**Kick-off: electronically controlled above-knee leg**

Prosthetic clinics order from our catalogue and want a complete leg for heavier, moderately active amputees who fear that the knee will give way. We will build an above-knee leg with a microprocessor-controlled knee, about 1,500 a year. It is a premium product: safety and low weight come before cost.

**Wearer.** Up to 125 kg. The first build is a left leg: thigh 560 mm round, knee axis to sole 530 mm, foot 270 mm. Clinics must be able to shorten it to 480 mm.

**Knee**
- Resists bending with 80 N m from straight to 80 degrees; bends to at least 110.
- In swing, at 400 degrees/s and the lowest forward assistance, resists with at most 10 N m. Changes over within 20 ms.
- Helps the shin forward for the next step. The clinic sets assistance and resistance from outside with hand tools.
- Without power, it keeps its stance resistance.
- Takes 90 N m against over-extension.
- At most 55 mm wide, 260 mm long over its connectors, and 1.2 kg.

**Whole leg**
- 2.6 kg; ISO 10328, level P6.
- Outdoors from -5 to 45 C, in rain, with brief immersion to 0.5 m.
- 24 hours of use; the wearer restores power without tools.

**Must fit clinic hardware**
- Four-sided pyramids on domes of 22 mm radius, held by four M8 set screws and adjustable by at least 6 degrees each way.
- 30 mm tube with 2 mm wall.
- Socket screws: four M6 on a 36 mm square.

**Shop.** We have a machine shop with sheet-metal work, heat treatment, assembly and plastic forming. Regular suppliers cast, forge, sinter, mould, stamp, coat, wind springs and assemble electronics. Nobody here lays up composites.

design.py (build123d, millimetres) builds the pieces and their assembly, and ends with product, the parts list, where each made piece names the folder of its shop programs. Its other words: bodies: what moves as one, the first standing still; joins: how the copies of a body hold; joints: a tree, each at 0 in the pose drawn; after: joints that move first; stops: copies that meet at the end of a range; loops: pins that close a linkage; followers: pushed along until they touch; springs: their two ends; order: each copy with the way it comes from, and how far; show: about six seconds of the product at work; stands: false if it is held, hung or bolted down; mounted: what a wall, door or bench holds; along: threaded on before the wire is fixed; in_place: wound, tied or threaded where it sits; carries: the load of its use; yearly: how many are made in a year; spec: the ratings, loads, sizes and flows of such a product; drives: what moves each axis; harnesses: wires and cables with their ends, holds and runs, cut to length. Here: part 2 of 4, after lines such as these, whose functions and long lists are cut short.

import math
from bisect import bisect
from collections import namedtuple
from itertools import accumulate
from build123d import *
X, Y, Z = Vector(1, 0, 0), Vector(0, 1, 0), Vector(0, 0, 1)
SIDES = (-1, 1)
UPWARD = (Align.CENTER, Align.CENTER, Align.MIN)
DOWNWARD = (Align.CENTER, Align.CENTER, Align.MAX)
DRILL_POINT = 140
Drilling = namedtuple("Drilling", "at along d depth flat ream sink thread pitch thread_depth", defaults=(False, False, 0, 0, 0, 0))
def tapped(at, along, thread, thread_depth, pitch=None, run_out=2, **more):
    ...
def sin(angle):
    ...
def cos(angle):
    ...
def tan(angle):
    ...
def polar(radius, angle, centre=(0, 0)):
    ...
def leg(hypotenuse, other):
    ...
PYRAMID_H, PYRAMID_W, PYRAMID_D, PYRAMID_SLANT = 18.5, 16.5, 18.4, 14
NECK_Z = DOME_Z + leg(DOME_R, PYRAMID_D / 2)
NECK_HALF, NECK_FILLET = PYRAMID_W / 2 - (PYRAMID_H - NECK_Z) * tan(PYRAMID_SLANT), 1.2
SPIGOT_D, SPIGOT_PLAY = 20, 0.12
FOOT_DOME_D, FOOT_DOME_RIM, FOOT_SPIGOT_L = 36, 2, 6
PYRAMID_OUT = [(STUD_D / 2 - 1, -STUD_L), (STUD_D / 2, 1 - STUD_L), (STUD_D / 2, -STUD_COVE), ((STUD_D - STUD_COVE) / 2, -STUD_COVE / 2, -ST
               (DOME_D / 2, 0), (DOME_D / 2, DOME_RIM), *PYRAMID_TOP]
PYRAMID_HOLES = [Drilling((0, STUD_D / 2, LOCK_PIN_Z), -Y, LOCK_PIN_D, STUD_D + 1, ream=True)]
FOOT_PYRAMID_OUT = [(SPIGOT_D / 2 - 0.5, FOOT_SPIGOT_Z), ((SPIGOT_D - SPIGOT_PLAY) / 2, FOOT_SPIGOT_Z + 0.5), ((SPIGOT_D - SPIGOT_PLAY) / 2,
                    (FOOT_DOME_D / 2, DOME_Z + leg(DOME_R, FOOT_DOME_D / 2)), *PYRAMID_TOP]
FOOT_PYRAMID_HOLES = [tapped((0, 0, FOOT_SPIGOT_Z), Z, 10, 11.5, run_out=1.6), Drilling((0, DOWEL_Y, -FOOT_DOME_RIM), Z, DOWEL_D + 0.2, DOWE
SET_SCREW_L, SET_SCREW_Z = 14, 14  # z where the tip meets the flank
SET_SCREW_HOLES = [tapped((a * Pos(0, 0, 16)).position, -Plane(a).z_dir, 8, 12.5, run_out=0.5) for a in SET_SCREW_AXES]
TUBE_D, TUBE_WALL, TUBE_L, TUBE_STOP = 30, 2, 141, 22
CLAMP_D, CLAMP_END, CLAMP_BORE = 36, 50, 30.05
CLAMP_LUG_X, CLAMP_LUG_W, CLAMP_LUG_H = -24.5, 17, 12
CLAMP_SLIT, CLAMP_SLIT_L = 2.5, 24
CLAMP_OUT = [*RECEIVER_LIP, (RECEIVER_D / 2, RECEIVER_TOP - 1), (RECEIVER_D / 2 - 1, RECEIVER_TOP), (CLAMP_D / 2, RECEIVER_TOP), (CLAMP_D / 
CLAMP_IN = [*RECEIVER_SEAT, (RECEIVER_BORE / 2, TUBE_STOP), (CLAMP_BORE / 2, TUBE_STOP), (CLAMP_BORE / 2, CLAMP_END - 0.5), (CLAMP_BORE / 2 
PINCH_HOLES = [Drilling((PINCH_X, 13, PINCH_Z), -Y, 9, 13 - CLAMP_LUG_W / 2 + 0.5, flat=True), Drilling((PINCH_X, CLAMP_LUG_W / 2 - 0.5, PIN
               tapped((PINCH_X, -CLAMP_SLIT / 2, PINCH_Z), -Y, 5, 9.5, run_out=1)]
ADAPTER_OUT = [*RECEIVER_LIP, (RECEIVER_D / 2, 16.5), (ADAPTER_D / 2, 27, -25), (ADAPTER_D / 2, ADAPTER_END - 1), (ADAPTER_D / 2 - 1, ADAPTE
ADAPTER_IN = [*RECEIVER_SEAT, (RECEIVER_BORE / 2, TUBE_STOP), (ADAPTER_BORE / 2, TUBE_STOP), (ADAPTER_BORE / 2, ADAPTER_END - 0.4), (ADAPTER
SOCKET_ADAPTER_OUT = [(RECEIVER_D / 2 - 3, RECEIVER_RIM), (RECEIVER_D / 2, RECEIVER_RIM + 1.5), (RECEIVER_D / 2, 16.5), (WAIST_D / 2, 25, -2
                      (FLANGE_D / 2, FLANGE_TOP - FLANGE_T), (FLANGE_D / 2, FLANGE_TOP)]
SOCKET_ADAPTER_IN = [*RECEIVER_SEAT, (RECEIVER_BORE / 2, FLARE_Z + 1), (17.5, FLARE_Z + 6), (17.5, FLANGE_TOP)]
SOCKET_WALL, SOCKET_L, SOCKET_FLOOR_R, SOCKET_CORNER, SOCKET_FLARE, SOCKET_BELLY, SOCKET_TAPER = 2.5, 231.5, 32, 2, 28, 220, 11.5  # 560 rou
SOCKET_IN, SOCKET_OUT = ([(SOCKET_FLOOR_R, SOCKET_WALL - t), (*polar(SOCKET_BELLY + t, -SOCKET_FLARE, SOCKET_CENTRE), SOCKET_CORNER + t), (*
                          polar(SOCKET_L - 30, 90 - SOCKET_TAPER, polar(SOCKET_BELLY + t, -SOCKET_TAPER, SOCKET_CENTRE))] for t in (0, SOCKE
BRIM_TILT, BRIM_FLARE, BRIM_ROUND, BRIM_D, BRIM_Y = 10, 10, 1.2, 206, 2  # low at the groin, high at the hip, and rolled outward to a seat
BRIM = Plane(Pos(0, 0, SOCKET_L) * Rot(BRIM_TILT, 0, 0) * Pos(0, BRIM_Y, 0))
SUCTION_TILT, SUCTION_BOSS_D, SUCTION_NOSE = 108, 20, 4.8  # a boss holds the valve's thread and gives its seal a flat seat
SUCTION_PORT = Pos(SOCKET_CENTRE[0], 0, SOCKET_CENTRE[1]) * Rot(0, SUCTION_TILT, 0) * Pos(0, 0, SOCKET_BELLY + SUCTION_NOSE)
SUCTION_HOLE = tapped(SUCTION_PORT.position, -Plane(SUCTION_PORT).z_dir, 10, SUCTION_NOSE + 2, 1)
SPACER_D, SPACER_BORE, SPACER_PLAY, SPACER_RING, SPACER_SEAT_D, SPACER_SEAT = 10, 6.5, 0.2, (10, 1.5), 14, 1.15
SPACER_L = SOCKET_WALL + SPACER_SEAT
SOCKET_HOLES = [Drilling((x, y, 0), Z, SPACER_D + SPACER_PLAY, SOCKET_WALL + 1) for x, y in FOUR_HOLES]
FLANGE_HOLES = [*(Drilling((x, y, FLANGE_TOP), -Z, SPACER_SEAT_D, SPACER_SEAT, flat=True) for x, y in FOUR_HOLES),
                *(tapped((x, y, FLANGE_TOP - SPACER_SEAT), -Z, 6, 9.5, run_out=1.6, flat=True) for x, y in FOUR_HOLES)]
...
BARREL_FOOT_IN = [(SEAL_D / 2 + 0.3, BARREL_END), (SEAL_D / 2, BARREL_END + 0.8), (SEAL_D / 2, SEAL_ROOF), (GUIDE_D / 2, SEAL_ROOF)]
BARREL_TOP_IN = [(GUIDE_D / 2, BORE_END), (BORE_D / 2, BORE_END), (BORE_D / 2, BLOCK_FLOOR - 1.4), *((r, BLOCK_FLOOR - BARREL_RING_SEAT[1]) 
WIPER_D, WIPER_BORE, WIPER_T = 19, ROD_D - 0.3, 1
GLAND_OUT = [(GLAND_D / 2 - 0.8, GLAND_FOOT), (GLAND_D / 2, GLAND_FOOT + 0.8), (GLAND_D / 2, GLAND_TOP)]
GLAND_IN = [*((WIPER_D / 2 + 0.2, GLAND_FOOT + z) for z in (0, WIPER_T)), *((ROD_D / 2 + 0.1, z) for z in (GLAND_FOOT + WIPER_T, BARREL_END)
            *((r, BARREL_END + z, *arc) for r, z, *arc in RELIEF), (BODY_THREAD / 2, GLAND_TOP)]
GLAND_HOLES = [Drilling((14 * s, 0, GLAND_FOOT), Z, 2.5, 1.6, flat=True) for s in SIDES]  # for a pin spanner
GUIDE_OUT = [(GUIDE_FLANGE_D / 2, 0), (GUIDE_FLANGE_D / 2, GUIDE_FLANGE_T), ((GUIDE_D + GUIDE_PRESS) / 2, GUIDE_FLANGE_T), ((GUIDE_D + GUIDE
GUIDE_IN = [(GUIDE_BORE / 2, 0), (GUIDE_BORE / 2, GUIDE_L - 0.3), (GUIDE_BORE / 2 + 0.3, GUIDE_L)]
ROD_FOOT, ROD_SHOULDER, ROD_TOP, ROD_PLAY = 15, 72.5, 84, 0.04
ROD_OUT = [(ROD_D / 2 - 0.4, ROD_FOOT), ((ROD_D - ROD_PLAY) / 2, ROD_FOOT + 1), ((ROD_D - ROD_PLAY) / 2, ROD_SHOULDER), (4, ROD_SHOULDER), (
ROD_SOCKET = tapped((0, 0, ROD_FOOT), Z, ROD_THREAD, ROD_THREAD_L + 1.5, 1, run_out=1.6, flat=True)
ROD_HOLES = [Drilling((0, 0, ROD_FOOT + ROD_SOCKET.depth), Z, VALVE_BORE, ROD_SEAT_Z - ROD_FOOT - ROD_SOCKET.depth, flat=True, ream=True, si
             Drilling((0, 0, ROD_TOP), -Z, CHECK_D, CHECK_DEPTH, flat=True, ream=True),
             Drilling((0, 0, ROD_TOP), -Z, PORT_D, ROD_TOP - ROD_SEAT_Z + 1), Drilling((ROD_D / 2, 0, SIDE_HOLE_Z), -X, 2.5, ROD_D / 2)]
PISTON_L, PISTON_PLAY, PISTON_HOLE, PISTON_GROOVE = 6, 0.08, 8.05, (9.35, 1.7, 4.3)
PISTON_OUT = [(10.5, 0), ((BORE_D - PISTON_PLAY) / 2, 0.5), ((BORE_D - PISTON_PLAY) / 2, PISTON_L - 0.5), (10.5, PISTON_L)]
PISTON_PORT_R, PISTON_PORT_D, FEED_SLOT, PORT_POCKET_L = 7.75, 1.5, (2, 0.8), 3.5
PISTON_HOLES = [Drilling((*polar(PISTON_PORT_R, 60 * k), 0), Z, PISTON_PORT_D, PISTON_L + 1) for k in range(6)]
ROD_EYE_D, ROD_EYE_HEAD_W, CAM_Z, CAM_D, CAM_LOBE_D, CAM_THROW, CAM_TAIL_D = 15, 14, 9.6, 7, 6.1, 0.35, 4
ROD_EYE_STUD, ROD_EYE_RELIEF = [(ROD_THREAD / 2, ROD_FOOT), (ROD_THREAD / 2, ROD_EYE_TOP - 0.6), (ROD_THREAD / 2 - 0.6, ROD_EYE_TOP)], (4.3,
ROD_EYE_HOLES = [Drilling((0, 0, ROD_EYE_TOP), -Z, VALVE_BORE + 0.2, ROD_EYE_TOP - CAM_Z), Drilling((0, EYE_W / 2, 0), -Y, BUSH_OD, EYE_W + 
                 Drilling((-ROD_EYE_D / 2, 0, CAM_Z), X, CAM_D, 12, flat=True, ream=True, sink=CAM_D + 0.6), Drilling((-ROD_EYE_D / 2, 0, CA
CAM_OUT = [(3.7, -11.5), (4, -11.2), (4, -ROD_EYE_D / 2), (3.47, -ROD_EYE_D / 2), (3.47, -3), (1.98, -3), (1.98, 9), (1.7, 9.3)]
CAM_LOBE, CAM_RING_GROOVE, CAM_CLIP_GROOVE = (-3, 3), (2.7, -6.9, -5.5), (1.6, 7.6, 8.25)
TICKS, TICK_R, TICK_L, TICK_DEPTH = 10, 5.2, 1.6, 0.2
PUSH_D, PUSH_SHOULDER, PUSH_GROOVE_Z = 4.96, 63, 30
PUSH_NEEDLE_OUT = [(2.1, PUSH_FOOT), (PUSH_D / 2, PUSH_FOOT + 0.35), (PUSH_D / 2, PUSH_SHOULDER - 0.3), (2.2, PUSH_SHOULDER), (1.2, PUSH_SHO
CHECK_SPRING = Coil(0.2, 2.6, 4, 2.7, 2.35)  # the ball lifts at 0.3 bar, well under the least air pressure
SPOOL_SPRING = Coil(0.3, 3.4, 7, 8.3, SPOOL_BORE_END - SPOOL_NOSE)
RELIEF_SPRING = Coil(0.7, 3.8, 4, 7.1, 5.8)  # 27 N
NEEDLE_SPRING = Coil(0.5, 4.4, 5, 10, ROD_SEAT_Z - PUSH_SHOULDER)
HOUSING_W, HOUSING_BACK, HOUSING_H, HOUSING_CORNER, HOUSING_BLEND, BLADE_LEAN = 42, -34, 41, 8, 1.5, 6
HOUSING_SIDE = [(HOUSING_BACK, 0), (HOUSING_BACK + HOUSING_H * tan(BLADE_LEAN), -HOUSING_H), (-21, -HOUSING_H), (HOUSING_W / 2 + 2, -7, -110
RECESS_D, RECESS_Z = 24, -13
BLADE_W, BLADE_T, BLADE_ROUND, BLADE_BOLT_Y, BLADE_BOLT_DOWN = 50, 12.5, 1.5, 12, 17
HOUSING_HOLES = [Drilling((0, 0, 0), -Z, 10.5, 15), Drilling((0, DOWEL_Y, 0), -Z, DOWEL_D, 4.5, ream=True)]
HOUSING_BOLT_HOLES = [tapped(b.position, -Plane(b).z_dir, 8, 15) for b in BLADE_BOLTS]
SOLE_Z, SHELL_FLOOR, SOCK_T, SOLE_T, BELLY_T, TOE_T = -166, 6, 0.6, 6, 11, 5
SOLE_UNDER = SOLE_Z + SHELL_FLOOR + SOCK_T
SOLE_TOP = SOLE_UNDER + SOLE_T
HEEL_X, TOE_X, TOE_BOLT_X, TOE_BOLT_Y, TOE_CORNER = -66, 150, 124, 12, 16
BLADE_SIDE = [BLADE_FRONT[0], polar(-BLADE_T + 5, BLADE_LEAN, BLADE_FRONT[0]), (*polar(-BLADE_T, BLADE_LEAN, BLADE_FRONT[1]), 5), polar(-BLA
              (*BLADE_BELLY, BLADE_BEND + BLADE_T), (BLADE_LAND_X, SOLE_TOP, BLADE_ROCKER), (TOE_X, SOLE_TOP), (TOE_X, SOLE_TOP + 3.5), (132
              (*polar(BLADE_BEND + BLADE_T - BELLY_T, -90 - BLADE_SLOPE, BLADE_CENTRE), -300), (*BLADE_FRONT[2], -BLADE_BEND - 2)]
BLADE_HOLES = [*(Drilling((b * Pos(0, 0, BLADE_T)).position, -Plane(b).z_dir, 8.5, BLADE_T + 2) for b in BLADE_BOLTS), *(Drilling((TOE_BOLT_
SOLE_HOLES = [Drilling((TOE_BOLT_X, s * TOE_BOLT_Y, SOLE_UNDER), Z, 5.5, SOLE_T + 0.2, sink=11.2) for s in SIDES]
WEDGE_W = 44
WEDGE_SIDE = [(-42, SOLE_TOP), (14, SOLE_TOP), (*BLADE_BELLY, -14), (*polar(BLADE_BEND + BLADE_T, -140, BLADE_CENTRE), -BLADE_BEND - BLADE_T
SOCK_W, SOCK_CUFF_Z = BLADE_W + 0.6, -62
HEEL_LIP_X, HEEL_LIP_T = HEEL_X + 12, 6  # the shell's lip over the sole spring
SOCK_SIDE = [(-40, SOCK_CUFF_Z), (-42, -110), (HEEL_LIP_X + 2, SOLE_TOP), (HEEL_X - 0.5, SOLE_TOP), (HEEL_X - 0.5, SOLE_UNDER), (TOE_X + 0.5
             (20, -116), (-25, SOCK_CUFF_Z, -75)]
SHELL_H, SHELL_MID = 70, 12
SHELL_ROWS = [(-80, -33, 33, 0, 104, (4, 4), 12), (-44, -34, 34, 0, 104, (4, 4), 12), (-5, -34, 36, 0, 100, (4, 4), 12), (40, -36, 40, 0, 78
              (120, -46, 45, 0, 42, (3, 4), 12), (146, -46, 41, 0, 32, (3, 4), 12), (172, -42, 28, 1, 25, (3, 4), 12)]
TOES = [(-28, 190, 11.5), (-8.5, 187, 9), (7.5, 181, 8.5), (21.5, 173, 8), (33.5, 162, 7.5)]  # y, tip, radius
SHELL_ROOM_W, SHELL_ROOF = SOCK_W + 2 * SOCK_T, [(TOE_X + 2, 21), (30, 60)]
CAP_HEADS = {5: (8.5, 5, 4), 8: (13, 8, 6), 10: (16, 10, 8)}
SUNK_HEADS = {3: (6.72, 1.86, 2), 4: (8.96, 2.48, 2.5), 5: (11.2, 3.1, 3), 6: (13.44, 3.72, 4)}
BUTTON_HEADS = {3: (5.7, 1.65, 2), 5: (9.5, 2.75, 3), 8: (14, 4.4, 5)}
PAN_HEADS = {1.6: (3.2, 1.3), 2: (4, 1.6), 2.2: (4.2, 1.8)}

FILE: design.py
# ======== Sketches and features that several pieces share
def outline(corners, plane=Plane.XZ):
    with BuildSketch() as sketch:
        with BuildLine():
            for a, b in zip(corners, [*corners[1:], corners[0][:2]]):
                if len(b) == 3:
                    RadiusArc(a[:2], b[:2], -b[2])
                elif math.dist(a[:2], b) > 1e-6:
                    Line(a[:2], b)
        make_face()
    return plane * sketch.sketch


def backward(corners):
    ends = corners[::-1]
    return [ends[0][:2], *((*b[:2], -a[2]) if len(a) == 3 else b[:2] for a, b in zip(ends, ends[1:]))]


def half_section(outside, inside=None):
    """What is revolved about Z: both contours run upward."""
    return outline([*outside, *backward(inside or [(0, outside[0][1]), (0, outside[-1][1])])])


def groove(root, z0, z1):
    revolve(outline([(root, z0), (root + 5, z0), (root + 5, z1), (root, z1)]), Axis.Z, mode=Mode.SUBTRACT)


def drill(holes):
    for h in holes:
        r = (h.thread or h.d) / 2
        mouth = [(h.sink / 2, 0), (r, h.sink / 2 - r)] if h.sink else [(r, 0)]
        thread = [(r, h.thread_depth), (h.d / 2, h.thread_depth)] if h.thread else []
        point = 0 if h.flat else h.d / 2 / tan(DRILL_POINT / 2)
        shape = outline([(0, 0), *mouth, *thread, (h.d / 2, h.depth), (0, h.depth + point)])
        revolve(Plane(h.at, z_dir=h.along).location * shape, Axis(h.at, h.along), mode=Mode.SUBTRACT)


def across(y):
    """The side view, at that y."""
    return Plane.XZ.offset(-y)


def ring(outer, bore, height):
    with BuildPart() as piece:
        Cylinder(outer / 2, height, align=UPWARD)
        Hole(bore / 2)
    return piece.part


def hex_socket(plane, key, depth):
    with BuildSketch(plane) as socket:
        RegularPolygon(key / 2, 6, major_radius=False)
    extrude(socket.sketch, -depth, mode=Mode.SUBTRACT)


# ======== Socket and alignment adapters
def socket_form(contour, wall):
    """The limb's cast on its slanted plate, under a laminate of that thickness."""
    under = BRIM.offset(-wall)
    with BuildPart() as form:
        revolve(half_section(contour), Axis.Z)
        split(bisect_by=under, keep=Keep.BOTTOM)
        with Locations(under):
            Cylinder(BRIM_D / 2, BRIM_FLARE, align=UPWARD)
        fillet(form.edges().filter_by(GeomType.ELLIPSE), BRIM_FLARE - wall)
    return form.part


def make_socket():
    """It hangs on the limb by suction: the valve lets air out only. Each is laminated on its wearer's cast; this one fits 125 kg."""
    with BuildPart() as socket:
        add(socket_form(SOCKET_OUT, SOCKET_WALL))
        with Locations(SUCTION_PORT):
            Cylinder(SUCTION_BOSS_D / 2, SUCTION_NOSE, align=DOWNWARD)
        add(socket_form(SOCKET_IN, 0), mode=Mode.SUBTRACT)
        fillet(socket.edges().filter_by(GeomType.CIRCLE).sort_by(Axis.Z)[-1], BRIM_ROUND)
        drill([*SOCKET_HOLES, SUCTION_HOLE])
    return socket.part


def make_socket_spacer():
    return ring(SPACER_D, SPACER_BORE, SPACER_L)


def make_socket_plate():
    """It fills the socket's corner, so that the wall is held where it leaves the floor."""
    with BuildPart() as plate:
        revolve(half_section(SOCKET_PLATE_OUT), Axis.Z)
        Hole(SOCKET_PLATE_BORE / 2)
        drill(SOCKET_PLATE_HOLES)
    return plate.part


def make_end_pad():
    plug = (SOCKET_PLATE_BORE + PAD_SQUEEZE) / 2
    with BuildPart() as pad:
        revolve(outline([(0, SOCKET_WALL), (plug - 1, SOCKET_WALL), (plug, SOCKET_WALL + 1), (plug, SOCKET_PLATE_TOP), *((r + PAD_SQUEEZE, z) for r, z in (PLATE_EDGE, PAD_EDGE)), (PAD_EDGE[0] - 1.5, PAD_EDGE[1]),
                         (plug, SOCKET_PLATE_TOP + PAD_T, -52), (0, SOCKET_PLATE_TOP + PAD_T)]), Axis.Z)
    return pad.part


def make_socket_adapter():
    with BuildPart() as adapter:
        revolve(half_section(SOCKET_ADAPTER_OUT, SOCKET_ADAPTER_IN), Axis.Z)
        drill(SET_SCREW_HOLES + FLANGE_HOLES)
    return adapter.part


def pyramid_flanks():
    with BuildSketch(Plane.XZ) as flank:
        Polygon((NECK_HALF, NECK_Z), (PYRAMID_D, NECK_Z), (PYRAMID_D, PYRAMID_H), (PYRAMID_W / 2, PYRAMID_H), align=None)
        fillet(flank.vertices().sort_by(Axis.X)[0], NECK_FILLET)
    for k in range(4):
        extrude(Rot(0, 0, 90 * k) * flank.sketch, PYRAMID_D, both=True, mode=Mode.SUBTRACT)


def make_pyramid():
    with BuildPart() as pyramid:
        revolve(half_section(PYRAMID_OUT), Axis.Z)
        pyramid_flanks()
        drill(PYRAMID_HOLES)
    return pyramid.part


def make_foot_pyramid():
    with BuildPart() as pyramid:
        revolve(half_section(FOOT_PYRAMID_OUT), Axis.Z)
        pyramid_flanks()
        drill(FOOT_PYRAMID_HOLES)
    return pyramid.part


def clamp_collar():
    with BuildSketch(Plane.XY.offset(CLAMP_END)) as collar:
        Circle(CLAMP_D / 2)
        Rectangle(-CLAMP_LUG_X, CLAMP_LUG_W, align=(Align.MAX, Align.CENTER))
        fillet(collar.vertices().group_by(Axis.X)[1], 4.5)
        fillet(collar.vertices().group_by(Axis.X)[0], 1.5)
    return collar.sketch


def make_tube_clamp():
    with BuildPart() as clamp:
        revolve(half_section(CLAMP_OUT), Axis.Z)
        extrude(clamp_collar(), -CLAMP_LUG_H)
        revolve(half_section(CLAMP_IN), Axis.Z, mode=Mode.SUBTRACT)
        with BuildSketch(Plane.YZ):
            with Locations((0, CLAMP_END)):
                SlotOverall(2 * CLAMP_SLIT_L, CLAMP_SLIT, rotation=90)
        extrude(amount=CLAMP_LUG_X, mode=Mode.SUBTRACT)
        drill(SET_SCREW_HOLES + PINCH_HOLES)
    return clamp.part


def make_pylon():
    return ring(TUBE_D, TUBE_D - 2 * TUBE_WALL, TUBE_L)


def make_tube_adapter():
    with BuildPart() as adapter:
        revolve(half_section(ADAPTER_OUT, ADAPTER_IN), Axis.Z)
        drill(SET_SCREW_HOLES)
    return adapter.part


# ======== Knee structure
def plate_plan():
    with BuildSketch() as plan:
        Polygon(*SIDE_PLATE, align=None)
        for corner, radius in SIDE_PLATE.items():
            fillet(plan.vertices().sort_by_distance(Vector(corner))[0], radius)
    return plan.sketch


def plate_recess(y):
    with BuildSketch(across(y)) as recess:
        add(plate_plan())
        offset(amount=PLATE_GAP)
        Polygon((-30, 8), (-30, LOBE_RIM_END), (LOBE_RIM_X, LOBE_RIM_END), (LOBE_RIM_X, 8), align=None)  # open to the rear edge
    return recess.sketch


def rim_run_outs():
    """The rims fade into the floors of the recesses, so that the waist's edge has no step."""
    with BuildSketch(Plane.YZ.offset(LOBE_RIM_X)) as run_outs:
        with Locations(*((s * (PLATE_Y + LOBE_RIM_RUN_OUT), LOBE_RIM_END) for s in SIDES)):
            Circle(LOBE_RIM_RUN_OUT)
    return run_outs.sketch


def angle_pocket(inset=0):
    with BuildSketch(across(PLATE_Y)) as pocket:
        with Locations(ANGLE_BOARD_AT):
            RectangleRounded(*(side + 1 - 2 * inset for side in ANGLE_BOARD), 1.8 - inset)
        for a, b in zip(LEAD_GROOVE, LEAD_GROOVE[1:]):
            SlotCenterPoint((Vector(a) + Vector(b)) / 2, b, LEAD_GROOVE_W - 2 * inset)
    return pocket.sketch


def rear_pockets():
    """Rooms for the rotor above and below the ledge, the damper and the extension cam's key, each drawn on its floor."""
    rooms = []
    for x, width, low, high, corner in ((KNEE_X + LEDGE_X, SLOT_W, SLOT_FLOOR, 45, SLOT_CORNER), (SPAR_X, SLOT_W, SLOT_FLOOR, DAMPER_ROOM_TOP, SLOT_CORNER),
                                        (WEB_X, SLOT_W, SLOT_FLOOR, SPAR_FOOT, SLOT_CORNER), (WEB_X, SPAR_GAP, SPAR_FOOT - 12, DAMPER_ROOM_TOP, SLOT_CORNER),
                                        (KNEE_X + BRIDGE_BACK, SLOT_W, LEDGE_TOP, FRAME_TOP + 6, BRIDGE_CORNER), (KNEE_X + BRIDGE_BACK, SLOT_W, DAMPER_ROOM_TOP - 10, BRIDGE_FOOT[1] + BRIDGE_CORNER / 2, BRIDGE_CORNER),
                                        (0, KEYWAY_W, KEYWAY_FLOOR, SLOT_FLOOR + 20, KEYWAY_W / 2 - 0.1)):
        with BuildSketch(Plane.YZ.offset(x)) as room:
            with Locations((0, (low + high) / 2)):
                RectangleRounded(width, high - low, corner)
        rooms.append(room.sketch)
    return rooms


def bridge_faces():
    """The two slanted faces that carry the bumper."""
    faces = []
    for (x, z), angle, beyond in ((BRIDGE_FOOT, LUG_ANGLE, 0), (BRIDGE_TOP, NOSE_ANGLE, 8)):
        outward = Vector(cos(angle), 0, sin(angle))
        with BuildSketch(Plane(Vector(KNEE_X + x, 0, z) + outward * beyond, x_dir=outward, z_dir=outward.cross(Y) * angle)) as face:
            RectangleRounded(16 + beyond, SLOT_W, BRIDGE_CORNER, align=(Align.MAX, Align.CENTER))
        faces.append(face.sketch)
    return faces


def finger_room():
    with BuildSketch(Plane.XY.offset(BRIDGE_TOP[1])) as room:
        with Locations((CELL_X, 0)):
            RectangleRounded(30, SLOT_W, SLOT_CORNER)
    return room.sketch


def oval_windows():
    with BuildSketch(Plane.XZ) as windows:
        for centre, long, short, slant in OVALS:
            end = 0.5 * (short + short**2 / long) - 0.5  # a four-centre oval
            side = (long**2 + short**2 - 2 * long * end) / (2 * (short - end))
            u, v = (long - end) * side / (side - end), (side - short) * end / (side - end)
            add(Pos(centre) * Rot(0, 0, slant) * outline([(u, v), (-u, v, side), (-u, -v, end), (u, -v, side), (u, v, end)], Plane.XY))
    return windows.sketch


def eye_pocket():
    with BuildSketch(Plane.XY.offset(SENSOR_ROOM_Z)) as pocket:
        with Locations((EYE_POCKET_X, 0)):
            RectangleRounded(*EYE_POCKET)
    return pocket.sketch


def head_pockets():
    """For the load sensor's heads; what stands between them carries the lower pin."""
    with BuildPart() as pockets:
        with BuildSketch(Plane.XY.offset(SENSOR_ROOM_Z)) as plan:
            Circle((SENSOR_D + SENSOR_PLAY) / 2)
            Rectangle(2 * HEAD_POCKET_X, 2 * SENSOR_D, mode=Mode.SUBTRACT)
            fillet(plan.vertices().filter_by_position(Axis.X, -LEG_X, LEG_X), HEAD_POCKET_CORNER)
        extrude(amount=SENSOR_SEAT_Z - SENSOR_ROOM_Z)
        fillet(pockets.edges().group_by(Axis.Z)[-1], HEAD_POCKET_ROOT)
    return pockets.part


def make_frame():
    with BuildPart() as frame:
        revolve(half_section(EGG), Axis.Z)
        Box(100, FRAME_W, 400, mode=Mode.INTERSECT)
        fillet(frame.faces().filter_by(Axis.Y).edges().filter_by(GeomType.LINE, reverse=True), FRAME_BLEND)
        for cut in (REAR_CUT, FRONT_CUT):
            extrude(outline(cut), FRAME_W, both=True, mode=Mode.SUBTRACT)
        for room in rear_pockets():
            extrude(room, -70, mode=Mode.SUBTRACT)
        for face in bridge_faces():
            extrude(face, 20, mode=Mode.SUBTRACT)
        for room in (finger_room(), holder_plan(-HOLDER_GLUE, WELL_FLOOR)):
            extrude(room, FRAME_TOP - WELL_FLOOR, mode=Mode.SUBTRACT)
        extrude(oval_windows(), FRAME_W, both=True, mode=Mode.SUBTRACT)
        for s in SIDES:
            extrude(plate_recess(s * PLATE_Y), PLATE_T, dir=Y * s, mode=Mode.SUBTRACT)
        extrude(rim_run_outs(), -LOBE_RIM_X, mode=Mode.SUBTRACT)
        extrude(angle_pocket(), ANGLE_POCKET_DEPTH, dir=-Y, mode=Mode.SUBTRACT)
        # electronics bay, with four posts for the board
        extrude(outline(BAY, Plane.YZ.offset(BAY_X)), 20, dir=X, mode=Mode.SUBTRACT)
        with Locations(*(Plane((BAY_X, y, BOARD_Z + z), z_dir=X) for y, z in BOARD_HOLES)):
            Cylinder(POST_D / 2, POST_H, align=UPWARD)
        with Locations((0, 0, SENSOR_ROOM_Z)):
            Cylinder(SENSOR_ROOM_D / 2, SENSOR_ROOM_Z - FRAME_FOOT, align=DOWNWARD, mode=Mode.SUBTRACT)
        add(head_pockets(), mode=Mode.SUBTRACT)
        extrude(eye_pocket(), SLOT_FLOOR - SENSOR_ROOM_Z, mode=Mode.SUBTRACT)
        drill(FRAME_HOLES + SLANTED_HOLES)
    return frame.part


AXLE_BUSH_L, AXLE_BUSH_BORE = PLATE_Y - SLOT_W / 2, AXLE_D + AXLE_BUSH_PRESS  # it closes to size when it is pressed in
AXLE_BUSH_OUT = [((AXLE_BUSH_D + AXLE_BUSH_PRESS) / 2, 0), ((AXLE_BUSH_D + AXLE_BUSH_PRESS) / 2, AXLE_BUSH_L - 0.4), (AXLE_BUSH_D / 2 - 0.15, AXLE_BUSH_L)]


def make_axle_bush():
    """Pressed in wet with sealant, so that the axle never rubs the frame."""
    with BuildPart() as bush:
        revolve(half_section(AXLE_BUSH_OUT), Axis.Z)
        Hole(AXLE_BUSH_BORE / 2)
    return bush.part


def side_plate_holes(side):
    return [Drilling((x, side * (PLATE_Y + PLATE_T), z), Y * -side, 4.5, PLATE_T + 1, sink=8.6) for x, z in ((KNEE_X, 0), LOBE)]


def make_outer_side_plate():
    with BuildPart() as plate:
        extrude(across(PLATE_Y) * plate_plan(), PLATE_T, dir=Y)
        fillet(plate.edges().group_by(Axis.Y)[-1], PLATE_ROUND)
        drill(side_plate_holes(1))
    return plate.part


def make_inner_side_plate():
    with BuildPart() as plate:
        mirror(make_outer_side_plate(), Plane.XZ)
    return plate.part


def bow_plan():
    outer, inner, bend = SLOT_W / 2 - 0.05, SLOT_W / 2 - BOW_T, SLOT_W / 2 - BOW_REACH
    return outline([(BOW_W / 2, outer), (bend, outer), (bend - outer, 0, outer), (bend, -outer, outer), (BOW_W / 2, -outer),
                    (BOW_W / 2, -inner - 1), (BOW_W / 2 - 1.5, -inner), (bend, -inner), (bend - inner, 0, -inner), (bend, inner, -inner), (BOW_W / 2 - 1.5, inner), (BOW_W / 2, inner + 1)], Plane.XY)


BOW_HOLES = [tapped((0, s * SLOT_W / 2, 0), Y * -s, 3, BOW_T + 1, run_out=1) for s in SIDES]


def make_guard_bow():
    """Ties the frame's rear lobes together and guards the cylinder from behind."""
    with BuildPart() as bow:
        extrude(bow_plan(), BOW_W / 2, both=True)
        drill(BOW_HOLES)
    return bow.part


def rotor_side(hub, y=0):
    """Lug and nose on a hub of that radius."""
    rear, front = polar(hub, 180 - LUG_RISE), (HUB_R, leg(hub, HUB_R))
    roots = {rear: LUG_ROOT, ROTOR_NOSE[0]: NOSE_ROOT}
    if hub > HUB_R:
        roots[front] = NOSE_ROOT
    with BuildSketch(across(y)) as side:
        add(outline([*ROTOR_LUG, rear, (0, -hub, hub), (*front, hub), *ROTOR_NOSE], Plane.XY))
        for root, radius in roots.items():
            fillet(side.vertices().sort_by_distance(Vector(root))[0], radius)
    return side.sketch


def hub_relief():
    """Room for the reservoir when the knee is straight."""
    with BuildSketch(Plane.XY.offset(HUB_RELIEF_Z)) as relief:
        SlotCenterPoint((FORK_X, 0), (HUB_R + 1, 0), HUB_RELIEF_W)
    return relief.sketch


def magnet_groove():
    with BuildSketch(across(ROTOR_W / 2)) as plan:
        SlotCenterPoint((-MAGNET_RUN_OUT / 2, 0), (0, 0), MAGNET_GROOVE[1])
        Circle(MAGNET_GROOVE[0] / 2, mode=Mode.SUBTRACT)
    return plan.sketch

def make_rotor():
    with BuildPart() as rotor:
        extrude(rotor_side(HUB_R), COLLAR_Y, both=True)
        for s in SIDES:
            extrude(rotor_side(COLLAR_R, s * COLLAR_Y), ROTOR_W / 2 - COLLAR_Y, dir=Y * s)
        with Locations((FORK_X, 0, 0)):
            Box(CRANK, FORK_W, 3 * ROTOR_TOP, align=(Align.MAX, Align.CENTER, Align.CENTER), mode=Mode.SUBTRACT)
        extrude(hub_relief(), -2 * HUB_R, mode=Mode.SUBTRACT)
        extrude(magnet_groove(), MAGNET_GROOVE[2], dir=-Y, mode=Mode.SUBTRACT)
        drill(ROTOR_HOLES)
    return rotor.part


def pin_contour(d, length):
    return [(d / 2 - 0.4, -length / 2), (d / 2, 1 - length / 2), (d / 2, length / 2 - 1), (d / 2 - 0.4, length / 2)]


AXLE_L = 2 * PLATE_Y - END_PLAY
AXLE_HOLES = [tapped((0, 0, s * AXLE_L / 2), Z * -s, 4, 7) for s in SIDES]
LOWER_PIN_HOLES = [tapped((0, 0, s * (LOWER_PIN_L - END_PLAY) / 2), Z * -s, 5, 9.5) for s in SIDES]


def make_knee_axle():
    with BuildPart() as axle:
        revolve(half_section(pin_contour(AXLE_D - PIN_PLAY, AXLE_L)), Axis.Z)
        drill(AXLE_HOLES)
    return axle.part


def make_lower_damper_pin():
    with BuildPart() as pin:
        revolve(half_section(pin_contour(PIN_D - PIN_PLAY, LOWER_PIN_L - END_PLAY)), Axis.Z)
        drill(LOWER_PIN_HOLES)
    return pin.part


def make_upper_damper_pin():
    """It slides through the bushes; only its last end is pressed into the rotor."""
    with BuildPart() as pin:
        revolve(half_section(UPPER_PIN_OUT), Axis.Z)
    return pin.part


def make_bumper():
    """A saddle that is pushed onto the bridge from behind; its waist clears the rotor's collars and the magnet."""
    width, top = BUMPER_WAIST
    with BuildPart() as bumper:
        extrude(outline(BUMPER_SIDE), BUMPER_W / 2, both=True)
        with Locations(*((BRIDGE_BACK, s * BUMPER_W / 2, top) for s in SIDES)):
            Box(BRIDGE_BACK, BUMPER_W - width, top - LEDGE_TOP + 0.5, align=DOWNWARD, mode=Mode.SUBTRACT)
        with Locations(*(Plane((BRIDGE_BACK, y, z), z_dir=X) for y, z in BUMPER_PEGS)):
            Cylinder((BUMPER_PEG_D + BUMPER_PEG_PRESS) / 2, BUMPER_PEG_L, align=UPWARD)
        chamfer(bumper.edges().filter_by(GeomType.CIRCLE).group_by(Axis.X)[-1], 0.5)
    return bumper.part


def sensor_windows():
    """What is cut from the side to leave the two legs and their heads."""
    between = 2 * LEG_X - LEG_T
    with BuildSketch(Plane.XZ) as windows:
        with Locations((0, -LEG_L / 2)), GridLocations(2 * LEG_X, 0, 3, 1):
            RectangleRounded(between, LEG_L, LEG_ROOT)
        with Locations((0, -LEG_L / 2)):
            Rectangle(SENSOR_GAP, -SENSOR_TOP, align=(Align.CENTER, Align.MAX))
    return windows.sketch


def make_load_sensor_body():
    with BuildPart() as sensor:
        revolve(half_section(SENSOR_OUT), Axis.Z)
        pyramid_flanks()
        with Locations(*((0, s * SENSOR_W, 0) for s in SIDES)):
            Box(SENSOR_D, SENSOR_W, -SENSOR_TOP, align=DOWNWARD, mode=Mode.SUBTRACT)
        extrude(sensor_windows(), SENSOR_W, both=True, mode=Mode.SUBTRACT)
        drill([*SENSOR_HOLES, SLANTED_SENSOR_HOLE])
    return sensor.part


# ======== Cover, battery holder and boards
def grown_egg(by):
    return half_section([(r + by, *rest) for r, *rest in EGG])


def cover_plan(inset=0):
    tip, top = COVER_EDGE[0][1], COVER_EDGE[-1][1]
    half = [(max(y - inset * min(1, y / 9), 0), z + inset * (top + tip - 2 * z) / (top - tip)) for y, z in COVER_EDGE]
    with BuildSketch(Plane.YZ) as plan:
        with BuildLine():
            Spline(*[(-y, z) for y, z in half[:0:-1]], *half)
            Line(half[-1], (-half[-1][0], half[-1][1]))
        make_face()
    return plan.sketch


def cover_dome(inset):
    """The cover's outside, or with its wall as inset the room under it, down to the frame's middle."""
    with BuildPart() as dome:
        revolve(Rot(0, 0, 180) * grown_egg(COVER_PROUD - inset), Axis.Z)
        extrude(cover_plan(inset), 50, dir=X, mode=Mode.INTERSECT)
    return dome.part


def cover_bosses():
    with BuildPart() as bosses:
        with BuildSketch(Plane.YZ.offset(BAY_X)):
            with Locations(*COVER_SCREWS):
                Circle(COVER_BOSS_D / 2)
        extrude(amount=16, taper=-1)
        with BuildSketch(Plane.YZ.offset(WELL_X + 0.3)):
            with Locations(*COVER_PEGS):
                Circle((PEG_D - PEG_PLAY) / 2)
                RegularPolygon((PEG_D + PEG_CRUSH) / 2, 6)  # its corners are crush ribs
        extrude(amount=12)
        revolve(Rot(0, 0, 180) * grown_egg(COVER_PROUD - COVER_WALL / 2), Axis.Z, mode=Mode.INTERSECT)
        for place, depth in COVER_SCREWS.items():  # cored to the wall
            with BuildSketch(Plane.YZ.offset(BAY_X)):
                with Locations(place):
                    Circle(COVER_PILOT / 2)
            extrude(amount=depth, taper=0.5, mode=Mode.SUBTRACT)
    return bosses.part


def cover_vents():
    with BuildPart() as vents:
        with Locations(*(Plane((BAY_X + 7, y, z), z_dir=X) for y, z in VENTS)):
            Cylinder(VENT_D / 2, 12, align=UPWARD)
    return vents.part


def make_cover():
    with BuildPart() as cover:
        add(cover_dome(0))
        extrude(outline(COVER_SEAT), FRAME_W, both=True, mode=Mode.INTERSECT)
        add(cover_dome(COVER_WALL), mode=Mode.SUBTRACT)
        add(cover_vents(), mode=Mode.SUBTRACT)
        add(cover_bosses())
    return cover.part


def make_vent_membrane():
    with BuildPart() as membrane:
        revolve(Rot(0, 0, 180) * grown_egg(COVER_PROUD - COVER_WALL), Axis.Z)
        revolve(Rot(0, 0, 180) * grown_egg(COVER_PROUD - COVER_WALL - MEMBRANE_T), Axis.Z, mode=Mode.SUBTRACT)
        with Locations((BAY_X, 0, VENT_Z)):
            Box(40, MEMBRANE_W, MEMBRANE_H, mode=Mode.INTERSECT)
        drill(Drilling((LIGHT_PIPE_X, y, z), X, VENT_D, LIGHT_PIPE_L) for y, z in LAMPS)
    return membrane.part


def make_cover_gasket():
    """Closed-cell foam under the cover's rim, drawn at its free thickness."""
    seat = FRONT_CUT[:2]
    with BuildPart() as gasket:
        extrude(outline([*seat, *backward([(x + COVER_GASKET_T, *rest) for x, *rest in seat])]), FRAME_W, both=True)
        extrude(cover_plan(), 50, dir=X, mode=Mode.INTERSECT)
        extrude(cover_plan(COVER_WALL), 50, dir=X, mode=Mode.SUBTRACT)
    return gasket.part


def holder_plan(inset, z):
    with BuildSketch(Plane.XY.offset(z)) as plan:
        with Locations((CELL_X, 0)):
            RectangleRounded(HOLDER_T - 2 * inset, HOLDER_W - 2 * inset, HOLDER_CORNER - inset)
    return plan.sketch


def holder_pocket():
    with BuildPart() as pocket:
        extrude(holder_plan(HOLDER_WALL, HOLDER_TOP), HOLDER_FLOOR - HOLDER_TOP, taper=HOLDER_DRAFT)
        extrude(holder_plan(HOLDER_WALL - 0.5, HOLDER_TOP), -1, taper=30)  # leads the gasket in
        with BuildSketch(Plane.XY.offset(CELL_TOP - 1)):
            with Locations((CELL_X + CELL_T / 2 - CELL_KEY_IN, CELL_KEY_Y)):
                Rectangle(3, CELL_KEY_W, align=(Align.MIN, Align.CENTER))
        extrude(amount=-CELL_L, taper=-HOLDER_DRAFT, mode=Mode.SUBTRACT)
    return pocket.part


def make_battery_holder():
    """It stands on two feet in the frame's well, bedded in sealant."""
    with BuildPart() as holder:
        extrude(holder_plan(0, HOLDER_TOP), HOLDER_FOOT - HOLDER_TOP, taper=HOLDER_DRAFT)
        add(holder_pocket(), mode=Mode.SUBTRACT)
        with BuildSketch(Plane.XY.offset(HOLDER_FOOT)):
            with Locations(*HOLDER_FEET):
                SlotOverall(6, HOLDER_WALL)
        extrude(amount=WELL_FLOOR - HOLDER_FOOT, taper=2)
        drill(Drilling((CELL_X, c, HOLDER_FOOT), Z, CONTACT_D, HOLDER_WALL, flat=True) for c in CONTACT_YS)
    return holder.part


def make_battery_cap():
    with BuildPart() as cap:
        extrude(holder_plan(CAP_INSET, HOLDER_TOP), CAP_T, taper=3)
        extrude(holder_plan(HOLDER_WALL + GASKET_T - GASKET_SQUEEZE, HOLDER_TOP), -CAP_PLUG, taper=HOLDER_DRAFT)
        extrude(holder_plan(HOLDER_WALL + GASKET_T + 1.1, CELL_TOP), CAP_PLUG, taper=2, mode=Mode.SUBTRACT)
        with BuildSketch(Plane((CAP_TAB_X, 0, HOLDER_TOP + CAP_T))):  # the tab stands clear of the frame, to be pinched under its lip
            SlotOverall(CAP_TAB_W, CAP_T, rotation=90)
        extrude(amount=CAP_TAB)
        fillet(cap.faces().filter_by(Axis.Z).group_by(Axis.Z)[-2][0].inner_wires()[0].edges(), 0.6)
        with BuildSketch(Plane((CAP_TAB_X, 0, HOLDER_TOP + CAP_TAB))):
            SlotOverall(CAP_TAB_W + 2 * CAP_LIP, CAP_T + 2 * CAP_LIP, rotation=90)
        extrude(amount=CAP_T, taper=15)
    return cap.part


def make_cap_gasket():
    """Only the crest of its narrow bead meets the pocket: about 15 N draw the cap."""
    crest = HOLDER_WALL - GASKET_SQUEEZE
    with BuildPart() as gasket:
        extrude(holder_plan(crest + GASKET_BEAD, GASKET_Z), GASKET_H / 2, both=True)
        extrude(holder_plan(crest, GASKET_Z), GASKET_CREST / 2, both=True)
        for s in SIDES:
            extrude(holder_plan(crest, GASKET_Z + s * GASKET_CREST / 2), s * (GASKET_BEAD + 0.2) * tan(20), taper=70)
        extrude(holder_plan(crest + GASKET_T, GASKET_Z), GASKET_H, both=True, mode=Mode.SUBTRACT)
    return gasket.part


def make_main_board():
    with BuildPart() as board:
        with BuildSketch():
            RectangleRounded(BOARD_W, BOARD_L, BOARD_CORNER)
            with Locations(*BOARD_HOLES):
                Circle(BOARD_HOLE_D / 2, mode=Mode.SUBTRACT)
        extrude(amount=BOARD_T)
    return board.part


def make_angle_sensor_board():
    with BuildPart() as board:
        with BuildSketch():
            RectangleRounded(*ANGLE_BOARD, ANGLE_BOARD_CORNER)
            with Locations(*ANGLE_BOARD_HOLES):
                Circle(ANGLE_BOARD_HOLE_D / 2, mode=Mode.SUBTRACT)
        extrude(amount=ANGLE_BOARD_T)
    return board.part


# ======== Damper
def air_pocket(top):
    rear, front, width, corner = AIR_POCKETS[top]
    with BuildSketch(Plane.XY.offset(top)) as pocket:
        with Locations(((rear + front) / 2, 0)):
            Rectangle(front - rear, width)
        if width > 2 * AIR_POCKET_R:
            Circle(AIR_POCKET_R, mode=Mode.INTERSECT)
        fillet(pocket.vertices(), corner)
    return pocket.sketch


def make_reservoir_cap():
    """Upper eye and air chamber. Its thread's start is timed, so that the eye lies square to the valves."""
    with BuildPart() as cap:
        revolve(half_section(RESERVOIR_OUT), Axis.Z)
        extrude(outline(RESERVOIR_SIDE), BLOCK_D, both=True, mode=Mode.INTERSECT)
        for y, cheek in RESERVOIR_CHEEKS.items():
            for s in SIDES:
                extrude(outline(cheek, across(s * y)), BLOCK_D, dir=Y * s, mode=Mode.SUBTRACT)
        revolve(half_section(RESERVOIR_MOUTH + RESERVOIR_IN), Axis.Z, mode=Mode.SUBTRACT)
        for top in AIR_POCKETS:
            extrude(air_pocket(top), RIM_SEAT_Z - top, mode=Mode.SUBTRACT)
        drill(RESERVOIR_HOLES)
    return cap.part


def make_bladder():
    with BuildPart() as bladder:
        revolve(half_section(BLADDER_OUT), Axis.Z)
        revolve(half_section(BLADDER_IN), Axis.Z, mode=Mode.SUBTRACT)
    return bladder.part


def block_plan():
    with BuildSketch(Plane.XY.offset(BLOCK_ROOF)) as plan:
        Circle(BLOCK_D / 2)
        flank = 180 - 2 * math.degrees(math.atan(BLOCK_FACE_W / BLOCK_D))
        Polygon(polar(BLOCK_D / 2, flank), (REAR, BLOCK_FACE_W / 2), (REAR, -BLOCK_FACE_W / 2), polar(BLOCK_D / 2, -flank), align=None)
    return plan.sketch


def make_valve_block():
    """Four ways join the main chamber below to the reservoir above: stance needle, solenoid spool, relief valve and return."""
    with BuildPart() as block:
        extrude(block_plan(), BLOCK_FACE_FOOT - BLOCK_ROOF)
        with Locations((0, 0, BLOCK_FOOT)):
            Cylinder(BLOCK_D / 2, BLOCK_FACE_FOOT - BLOCK_FOOT, align=UPWARD)
        revolve(Pos(0, 0, BLOCK_FLOOR) * Rot(180, 0, 0) * half_section(BLOCK_SOCKET), Axis.Z, mode=Mode.SUBTRACT)
        revolve(half_section(BLOCK_NECK, BLOCK_DISH), Axis.Z)
        groove(*NECK_RELIEF)
        drill(BLOCK_HOLES)
    return block.part


def key_pilot(z):
    return Drilling((0, 0, z), Z, KEY_AF, KEY_DEPTH + 0.5, flat=True)


def index_dot(z, angle):
    return Drilling((*polar(INDEX_R, angle), z), Z, INDEX_D, 0.3)


STANCE_INDEX, CAM_INDEX = index_dot(NEEDLE_END, 90), index_dot(CAM_OUT[0][1], 360 / TICKS)


def make_stance_needle():
    with BuildPart() as needle:
        revolve(half_section(STANCE_NEEDLE_OUT), Axis.Z)
        groove(SMALL_GROOVE_R, STANCE_GROOVE_Z, STANCE_GROOVE_Z + SMALL_GROOVE_W)
        extrude(outline([(0, 0), (1, -1), (1, 1)], Plane(NOTCH)), METER_L + 1, mode=Mode.SUBTRACT)
        drill([key_pilot(NEEDLE_END), STANCE_INDEX])
        hex_socket(Plane((0, 0, NEEDLE_END), x_dir=X, z_dir=-Z), KEY_SOCKET, KEY_DEPTH)
    return needle.part


def bezel_plan():
    with BuildSketch() as plan:
        RectangleRounded(12.2, 18.4, 2)
        Circle(BEZEL_HOLE / 2, mode=Mode.SUBTRACT)
        with Locations(*((-VALVE_Y - y, z - VALVE_Z) for y, z in BEZEL_SCREWS)):
            Circle(2.2 / 2, mode=Mode.SUBTRACT)
    return plan.sketch


BEZEL_TICK_R = 4.6


def make_stance_bezel():
    """The dial of the stance needle, which it keeps from being screwed out."""
    with BuildPart() as bezel:
        extrude(bezel_plan(), BEZEL_T, dir=Z)
        with Locations((0, 0, BEZEL_T)), PolarLocations(BEZEL_TICK_R, TICKS):
            Box(TICK_L, 0.2, 0.3, align=DOWNWARD, mode=Mode.SUBTRACT)
    return bezel.part


def make_valve_sleeve():
    """Oil comes and goes by four opposed ports, so that it doesn't press the spool aside."""
    with BuildPart() as sleeve:
        revolve(half_section(SLEEVE_OUT), Axis.Z)
        Hole(SPOOL_BORE / 2)
        for one in SLEEVE_RINGS:
            groove(*one)
        drill(SLEEVE_PORTS)
    return sleeve.part


def make_valve_spool():
    with BuildPart() as spool:
        revolve(half_section(SPOOL_OUT_LINE), Axis.Z)
        for one in SPOOL_GROOVES:
            groove(*one)
        drill(SPOOL_HOLES)  # both ends, and the solenoid, see only the reservoir's pressure
    return spool.part


RETAINER_TIP = round(RETAINER_L + BALL_Z + BALL_D / 2 + BALL_LIFT, 1)
RETAINER_OUT = [(RETAINER_PEG_D / 2, RETAINER_TIP), (RETAINER_PEG_D / 2, 0), (CHECK_D / 2 - 0.15, 0), ((CHECK_D + RETAINER_PRESS) / 2, 0.4), ((CHECK_D + RETAINER_PRESS) / 2, RETAINER_L)]


def retainer_flats():
    with BuildSketch() as flats:
        RegularPolygon(RETAINER_FLAT, 3, major_radius=False)
    return flats.sketch


def make_check_valve_retainer():
    """Oil passes its three flats; its peg stops the ball before the spring is solid."""
    with BuildPart() as retainer:
        revolve(half_section(RETAINER_OUT), Axis.Z)
        extrude(retainer_flats(), RETAINER_L, both=True, mode=Mode.INTERSECT)
    return retainer.part


def make_cylinder_barrel():
    with BuildPart() as barrel:
        revolve(half_section(BARREL_OUT, BARREL_FOOT_IN + BARREL_TOP_IN), Axis.Z)
    return barrel.part


def make_rod_bushing():
    with BuildPart() as bushing:
        revolve(half_section(GUIDE_OUT, GUIDE_IN), Axis.Z)
    return bushing.part


def make_gland():
    with BuildPart() as gland:
        revolve(half_section(GLAND_OUT, GLAND_IN), Axis.Z)
        drill(GLAND_HOLES)
    return gland.part


def make_rod_wiper():
    return ring(WIPER_D, WIPER_BORE, WIPER_T)


def make_piston_rod():
    with BuildPart() as rod:
        revolve(half_section(ROD_OUT), Axis.Z)
        drill([ROD_SOCKET, *ROD_HOLES])
    return rod.part


def feed_slots(z, first):
    """They lead oil past the shims on one face to the three ports that the shims on the other face shut."""
    with BuildSketch(Plane.XY.offset(z)) as slots:
        with PolarLocations(PISTON_PORT_R + 4, 3, first):
            SlotCenterToCenter(8, FEED_SLOT[0])
    return slots.sketch


def port_pockets(z, first):
    """They widen the mouths that the shims shut, so that little pressure lifts them. Both faces of the piston are alike."""
    with BuildSketch(Plane.XY.offset(z)) as pockets:
        with PolarLocations(PISTON_PORT_R, 3, first):
            SlotOverall(PORT_POCKET_L, FEED_SLOT[0], rotation=90)
    return pockets.sketch


def make_piston():
    with BuildPart() as piston:
        revolve(half_section(PISTON_OUT), Axis.Z)
        Hole(PISTON_HOLE / 2)
        groove(*PISTON_GROOVE)
        drill(PISTON_HOLES)
        extrude(feed_slots(0, 0), FEED_SLOT[1], mode=Mode.SUBTRACT)
        extrude(feed_slots(PISTON_L, 60), -FEED_SLOT[1], mode=Mode.SUBTRACT)
        extrude(port_pockets(0, 60), FEED_SLOT[1], mode=Mode.SUBTRACT)
        extrude(port_pockets(PISTON_L, 0), -FEED_SLOT[1], mode=Mode.SUBTRACT)
    return piston.part


def rod_eye_side(top=ROD_FOOT):
    r = ROD_EYE_D / 2
    return outline([(r, 0), (r, top), (-r, top), (-r, 0), (0, -r, r), (r, 0, r)])


ROD_EYE_STEP = 8


def make_rod_eye():
    with BuildPart() as eye:
        extrude(rod_eye_side(), ROD_EYE_HEAD_W / 2, both=True)
        with Locations(*((0, s * EYE_W, ROD_EYE_STEP) for s in SIDES)):
            Box(2 * ROD_EYE_D, EYE_W, 2 * ROD_EYE_D, align=DOWNWARD, mode=Mode.SUBTRACT)
        revolve(half_section(ROD_EYE_STUD), Axis.Z)
        groove(*ROD_EYE_RELIEF)
        drill(ROD_EYE_HOLES)
        with BuildSketch(Plane((-ROD_EYE_D / 2, 0, CAM_Z), x_dir=Z, z_dir=X)):  # scale of the extension cam
            with PolarLocations(TICK_R, TICKS):
                SlotOverall(TICK_L, 1)
        extrude(amount=TICK_DEPTH, mode=Mode.SUBTRACT)
    return eye.part


def make_extension_needle():
    with BuildPart() as needle:
        revolve(half_section(PUSH_NEEDLE_OUT), Axis.Z)
        groove(SMALL_GROOVE_R, PUSH_GROOVE_Z, PUSH_GROOVE_Z + SMALL_GROOVE_W)
    return needle.part


def make_extension_cam():
    end = CAM_OUT[0][1]
    with BuildPart() as cam:
        revolve(half_section(CAM_OUT), Axis.Z)
        with Locations((CAM_THROW, 0, CAM_LOBE[0])):
            Cylinder(CAM_LOBE_D / 2, CAM_LOBE[1] - CAM_LOBE[0], align=UPWARD)
        groove(*CAM_RING_GROOVE)
        groove(*CAM_CLIP_GROOVE)
        drill([key_pilot(end), CAM_INDEX])
        hex_socket(Plane((0, 0, end), x_dir=X, z_dir=-Z), KEY_SOCKET, KEY_DEPTH)
    return cam.part


def coil(spring):
    return ring(spring.outer, spring.outer - 2 * spring.wire, spring.fitted)


def make_check_valve_spring():
    return coil(CHECK_SPRING)


def make_spool_spring():
    return coil(SPOOL_SPRING)


def make_relief_spring():
    return coil(RELIEF_SPRING)


def make_needle_spring():
    return coil(NEEDLE_SPRING)


# ======== Foot
def housing_plan():
    r = HOUSING_W / 2
    return outline([(0, r), (HOUSING_BACK, r), (HOUSING_BACK, -r), (0, -r), (r, 0, r), (0, r, r)], Plane.XY)


def housing_side():
    with BuildSketch(Plane.XZ) as side:
        add(outline(HOUSING_SIDE, Plane.XY))
        fillet(side.vertices().sort_by_distance(Vector(HOUSING_SIDE[2]))[0], HOUSING_CORNER)
    return side.sketch

def make_ankle_housing():
    with BuildPart() as housing:
        extrude(housing_plan(), HOUSING_H, dir=-Z)
        extrude(housing_side(), HOUSING_W, both=True, mode=Mode.INTERSECT)
        underside = housing.faces().filter_by(lambda face: face.normal_at().Z < -0.5)
        fillet(underside.edges().filter_by(Axis.Y, reverse=True), HOUSING_BLEND)
        Hole(SPIGOT_D / 2, FOOT_SPIGOT_L + 0.5)
        with Locations((0, 0, RECESS_Z)):
            Cylinder(RECESS_D / 2, HOUSING_H, align=DOWNWARD, mode=Mode.SUBTRACT)
        drill(HOUSING_HOLES + HOUSING_BOLT_HOLES)
    return housing.part


def foot_plan(grow=0, z=SOLE_Z):
    """The springs seen from above: a round heel and a blunt toe."""
    r, c, toe = BLADE_W / 2 + grow, TOE_CORNER + grow, TOE_X + grow
    heel = HEEL_X + BLADE_W / 2
    return outline([(heel, r), (heel - r, 0, r), (heel, -r, r), (toe - c, -r), (toe, c - r, c), (toe, r - c), (toe - c, r, c)], Plane.XY.offset(z))


def make_foot_blade():
    with BuildPart() as blade:
        extrude(outline(BLADE_SIDE), BLADE_W / 2, both=True)
        fillet(blade.faces().filter_by(Axis.Y).edges(), BLADE_ROUND)
        with BuildSketch(Plane.XY.offset(SOLE_Z)):
            with Locations((TOE_X, 0)):
                Rectangle(2 * TOE_CORNER, 2 * BLADE_W)
            add(foot_plan(z=0), mode=Mode.SUBTRACT)
        extrude(amount=SHELL_H, mode=Mode.SUBTRACT)
        drill(BLADE_HOLES)
    return blade.part


def make_sole_spring():
    with BuildPart() as sole:
        extrude(foot_plan(z=SOLE_UNDER), SOLE_T, dir=Z)
        drill(SOLE_HOLES)
    return sole.part


def make_heel_wedge():
    with BuildPart() as wedge:
        extrude(outline(WEDGE_SIDE), WEDGE_W / 2, both=True)
    return wedge.part


def sock_hull(grow):
    with BuildPart() as hull:
        with BuildSketch(Plane.XZ):
            add(outline(SOCK_SIDE, Plane.XY))
            if grow:
                offset(amount=grow, kind=Kind.INTERSECTION)
        extrude(amount=BLADE_W, both=True)
        extrude(foot_plan((SOCK_W - BLADE_W) / 2 + grow), SOCK_CUFF_Z - SOLE_Z, dir=Z, mode=Mode.INTERSECT)
    return hull.part


def make_foot_sock():
    with BuildPart() as sock:
        add(sock_hull(SOCK_T))
        add(sock_hull(0), mode=Mode.SUBTRACT)
    return sock.part


def section(x, y0, y1, z0, z1, n, mid):
    """The outline across X at x: y0 to y1 wide at height mid, z0 to z1 high; n tells how full it is above and below."""
    y, half, edges = (y0 + y1) / 2, (y1 - y0) / 2, []
    for high, power in zip((z1 - mid, z0 - mid), n):
        lean = min(tan(2) * abs(high), 0.6 * half)
        turns = [k * math.pi / 400 for k in range(401)]
        rise = [abs(math.sin(t)) ** (2 / power) if 0 < k < 400 else 0 for k, t in enumerate(turns)]
        fine = [Vector(x, y + (half - lean * r) * math.copysign(abs(math.cos(t)) ** (2 / power), math.cos(t)), mid + high * r) for t, r in zip(turns, rise)]
        run = [0, *accumulate((b - a).length for a, b in zip(fine, fine[1:]))]
        spots = [(bisect(run, s := run[-1] * k / 12) - 1, s) for k in range(1, 12)]
        points = [fine[0], *(fine[i] + (fine[i + 1] - fine[i]) * ((s - run[i]) / (run[i + 1] - run[i])) for i, s in spots), fine[-1]]
        ways = [Vector(0, -lean, way * high).normalized() * (run[-1] / 12) for way in (1, -1)]
        edges.append(Edge.make_spline(points, ways, parameters=list(range(13)), scale=False))
    return Wire(edges)


def domed(row, depth):
    x, y0, y1, z0, z1, n, mid = row
    y = (y0 + y1) / 2
    return [(x + depth * (1 - leg(1, f)), y + (y0 - y) * f, y + (y1 - y) * f, mid + (z0 - mid) * f, mid + (z1 - mid) * f, n, mid) for f in (0.12, 0.2, 0.3, 0.4, 0.5, 0.6, 0.7, 0.8, 0.87, 0.93, 0.97, 0.99, 1)]


def evenly(rows, count=30):
    """Rows at even steps, on curves through the given ones that never overshoot."""
    flat = [(*r[:5], *r[5], r[6]) for r in rows]
    steps = [math.hypot(b[0] - a[0], max(abs(v - u) for u, v in zip(a[1:5], b[1:5]))) for a, b in zip(flat, flat[1:])]
    rates = [[(v - u) / h for u, v in zip(a, b)] for a, b, h in zip(flat, flat[1:], steps)]
    slopes = [rates[0], *([2 * p * q / (p + q) if p * q > 0 else 0 for p, q in zip(a, b)] for a, b in zip(rates, rates[1:])), rates[-1]]
    out = []
    for i in range(count):
        s, k = i * sum(steps) / (count - 1), 0
        while k < len(steps) - 1 and s > steps[k]:
            s, k = s - steps[k], k + 1
        t, h = s / steps[k], steps[k]
        r = [(1 + 2 * t) * (1 - t) ** 2 * a + t * (1 - t) ** 2 * h * p + t * t * (3 - 2 * t) * b + t * t * (t - 1) * h * q for a, b, p, q in zip(flat[k], flat[k + 1], slopes[k], slopes[k + 1])]
        out.append((*r[:5], (r[5], r[6]), r[7]))
    return out


def foot_form():
    """The shell's outside, standing on z = 0."""
    rows = [*domed(SHELL_ROWS[0], 30), *SHELL_ROWS[1:-1], *domed(SHELL_ROWS[-1], -16)[::-1]]
    with BuildPart() as form:
        add(Solid.make_loft([section(*row) for row in evenly(rows)]))
        for y, tip, r in TOES:
            toe = outline([(tip - 50, 0), (tip, 0), (tip - r, r, r), (tip - 50, r - 2)], Plane((0, y, SHELL_MID), x_dir=X, z_dir=Y))
            revolve(toe, Axis((0, y, SHELL_MID), X))
        split(bisect_by=Plane.XY.offset(SHELL_H), keep=Keep.BOTTOM)
    return form.part


def shell_room():
    """The toe goes under the roof; the heel is then pushed down the ramp and snaps under the lip."""
    (toe, toe_h), (instep, instep_h) = SHELL_ROOF
    back, lip = HEEL_X - 9, SOLE_TOP + SOCK_T - SOLE_Z
    side = [(back, 0), (toe, 0), (toe, toe_h), (instep, instep_h), (instep, SHELL_H), (back, SHELL_H), (back, lip + 40), (HEEL_LIP_X, lip + HEEL_LIP_T), (HEEL_LIP_X, lip), (back, lip)]
    with BuildPart() as room:
        extrude(foot_plan((SHELL_ROOM_W - BLADE_W) / 2, SHELL_FLOOR), SHELL_H - SHELL_FLOOR, dir=Z)
        extrude(outline(side), BLADE_W, both=True, mode=Mode.INTERSECT)
    return room.part


def make_foot_shell():
    with BuildPart() as shell:
        add(foot_form())
        add(shell_room(), mode=Mode.SUBTRACT)
    return shell.part


# ======== Bought parts
def shank(d, length):
    return [(0.4 * d, -length), (d / 2, 0.1 * d - length)]


def make_cap_screw(d, length):
    head, height, key = CAP_HEADS[d]
    with BuildPart() as screw:
        revolve(half_section([*shank(d, length), (d / 2, 0), (head / 2, 0), (head / 2, 0.9 * height), (head / 2 - 0.1 * height, height)]), Axis.Z)
        hex_socket(Plane.XY.offset(height), key, 0.55 * height)
    return screw.part


def make_countersunk_screw(d, length):
    head, height, key = SUNK_HEADS[d]
    with BuildPart() as screw:
        revolve(half_section([*shank(d, length), (d / 2, -height), (head / 2, 0)]), Axis.Z)
        hex_socket(Plane.XY, key, 0.44 * d)
    return screw.part


def make_button_screw(d, length):
    head, height, key = BUTTON_HEADS[d]
    with BuildPart() as screw:
        revolve(half_section([*shank(d, length), (d / 2, 0), (head / 2, 0), (head / 2, 0.15 * height), (0.65 * key, height, 0.6 * head)]), Axis.Z)
        hex_socket(Plane.XY.offset(height), key, 0.6 * height)
    return screw.part


def make_pan_screw(d, length):
    head, height = PAN_HEADS[d]
    with BuildPart() as screw:
        revolve(half_section([*shank(d, length), (d / 2, 0), (head / 2, 0), (head / 2, 0.45 * height), (0.3 * head, height, height)]), Axis.Z)
        with Locations((0, 0, height)), PolarLocations(0, 2, angular_range=180):
            Box(0.5 * head, 0.12 * head, height, mode=Mode.SUBTRACT)
    return screw.part


def make_set_screw():
    with BuildPart() as screw:
        revolve(half_section([(3.4, -SET_SCREW_L), (4, 0.6 - SET_SCREW_L), (4, 0)]), Axis.Z)
        hex_socket(Plane.XY, 4, 4.7)
    return screw.part


def make_nut(d, flats, height, collar=0):
    with BuildPart() as nut:
        with BuildSketch():
            RegularPolygon(flats / 2, 6, major_radius=False)
        extrude(amount=height)
        if collar:
            Cylinder(0.45 * flats, height + collar, align=UPWARD)
        Hole(d / 2)
    return nut.part


def make_dowel(d, length):
    with BuildPart() as dowel:
        Cylinder(d / 2, length, align=UPWARD)
        chamfer(dowel.edges().filter_by(GeomType.CIRCLE), 0.3)
    return dowel.part


def make_o_ring(bore, cord):
    with BuildPart() as seal:
        Torus((bore + cord) / 2, cord / 2)
    return seal.part


def make_check_ball():
    with BuildPart() as ball:
        Sphere(BALL_D / 2)
    return ball.part


def make_cam_clip():
    with BuildPart() as clip:
        add(ring(7, 3.2, 0.6))
        Box(4, 2.7, 2, align=(Align.MIN, Align.CENTER, Align.CENTER), mode=Mode.SUBTRACT)
    return clip.part


def make_flanged_bush(bore, outer, length, flange):
    r, end = outer / 2, 1 - length
    with BuildPart() as bush:
        revolve(half_section([(r - 0.2, end), (r, end + 0.6), (r, 0), (flange / 2, 0), (flange / 2, 1)], [(bore / 2, end), (bore / 2, 0.1), (bore / 2 + 0.9, 1, -0.9)]), Axis.Z)
    return bush.part


def make_relief_screw():
    with BuildPart() as screw:
        Cylinder(2.5, RELIEF_SCREW_L, align=UPWARD)
        hex_socket(Plane.XY.offset(RELIEF_SCREW_L), 2.5, RELIEF_SCREW_L)
    return screw.part


def make_suction_valve():
    with BuildPart() as valve:
        revolve(half_section([*shank(10, SUCTION_NOSE), (5, 0), (9, 0), (9, 4), (7, 6, 2), (4, 6), (4, 8)]), Axis.Z)
        Cylinder(2, SUCTION_NOSE + 1, align=DOWNWARD, mode=Mode.SUBTRACT)
    return valve.part


def make_rod_seal():
    r, w, h = ROD_D / 2, (SEAL_D - ROD_D) / 2, SEAL_H
    with BuildPart() as seal:
        revolve(outline([(r + w * u, h * v) for u, v in ((0.5, 0.55), (0.3, 1), (0.12, 1), (-0.01, 0.82), (0.05, 0.4), (0.05, 0), (0.95, 0), (0.95, 0.4), (1, 0.82), (0.88, 1), (0.7, 1))]), Axis.Z)
    return seal.part
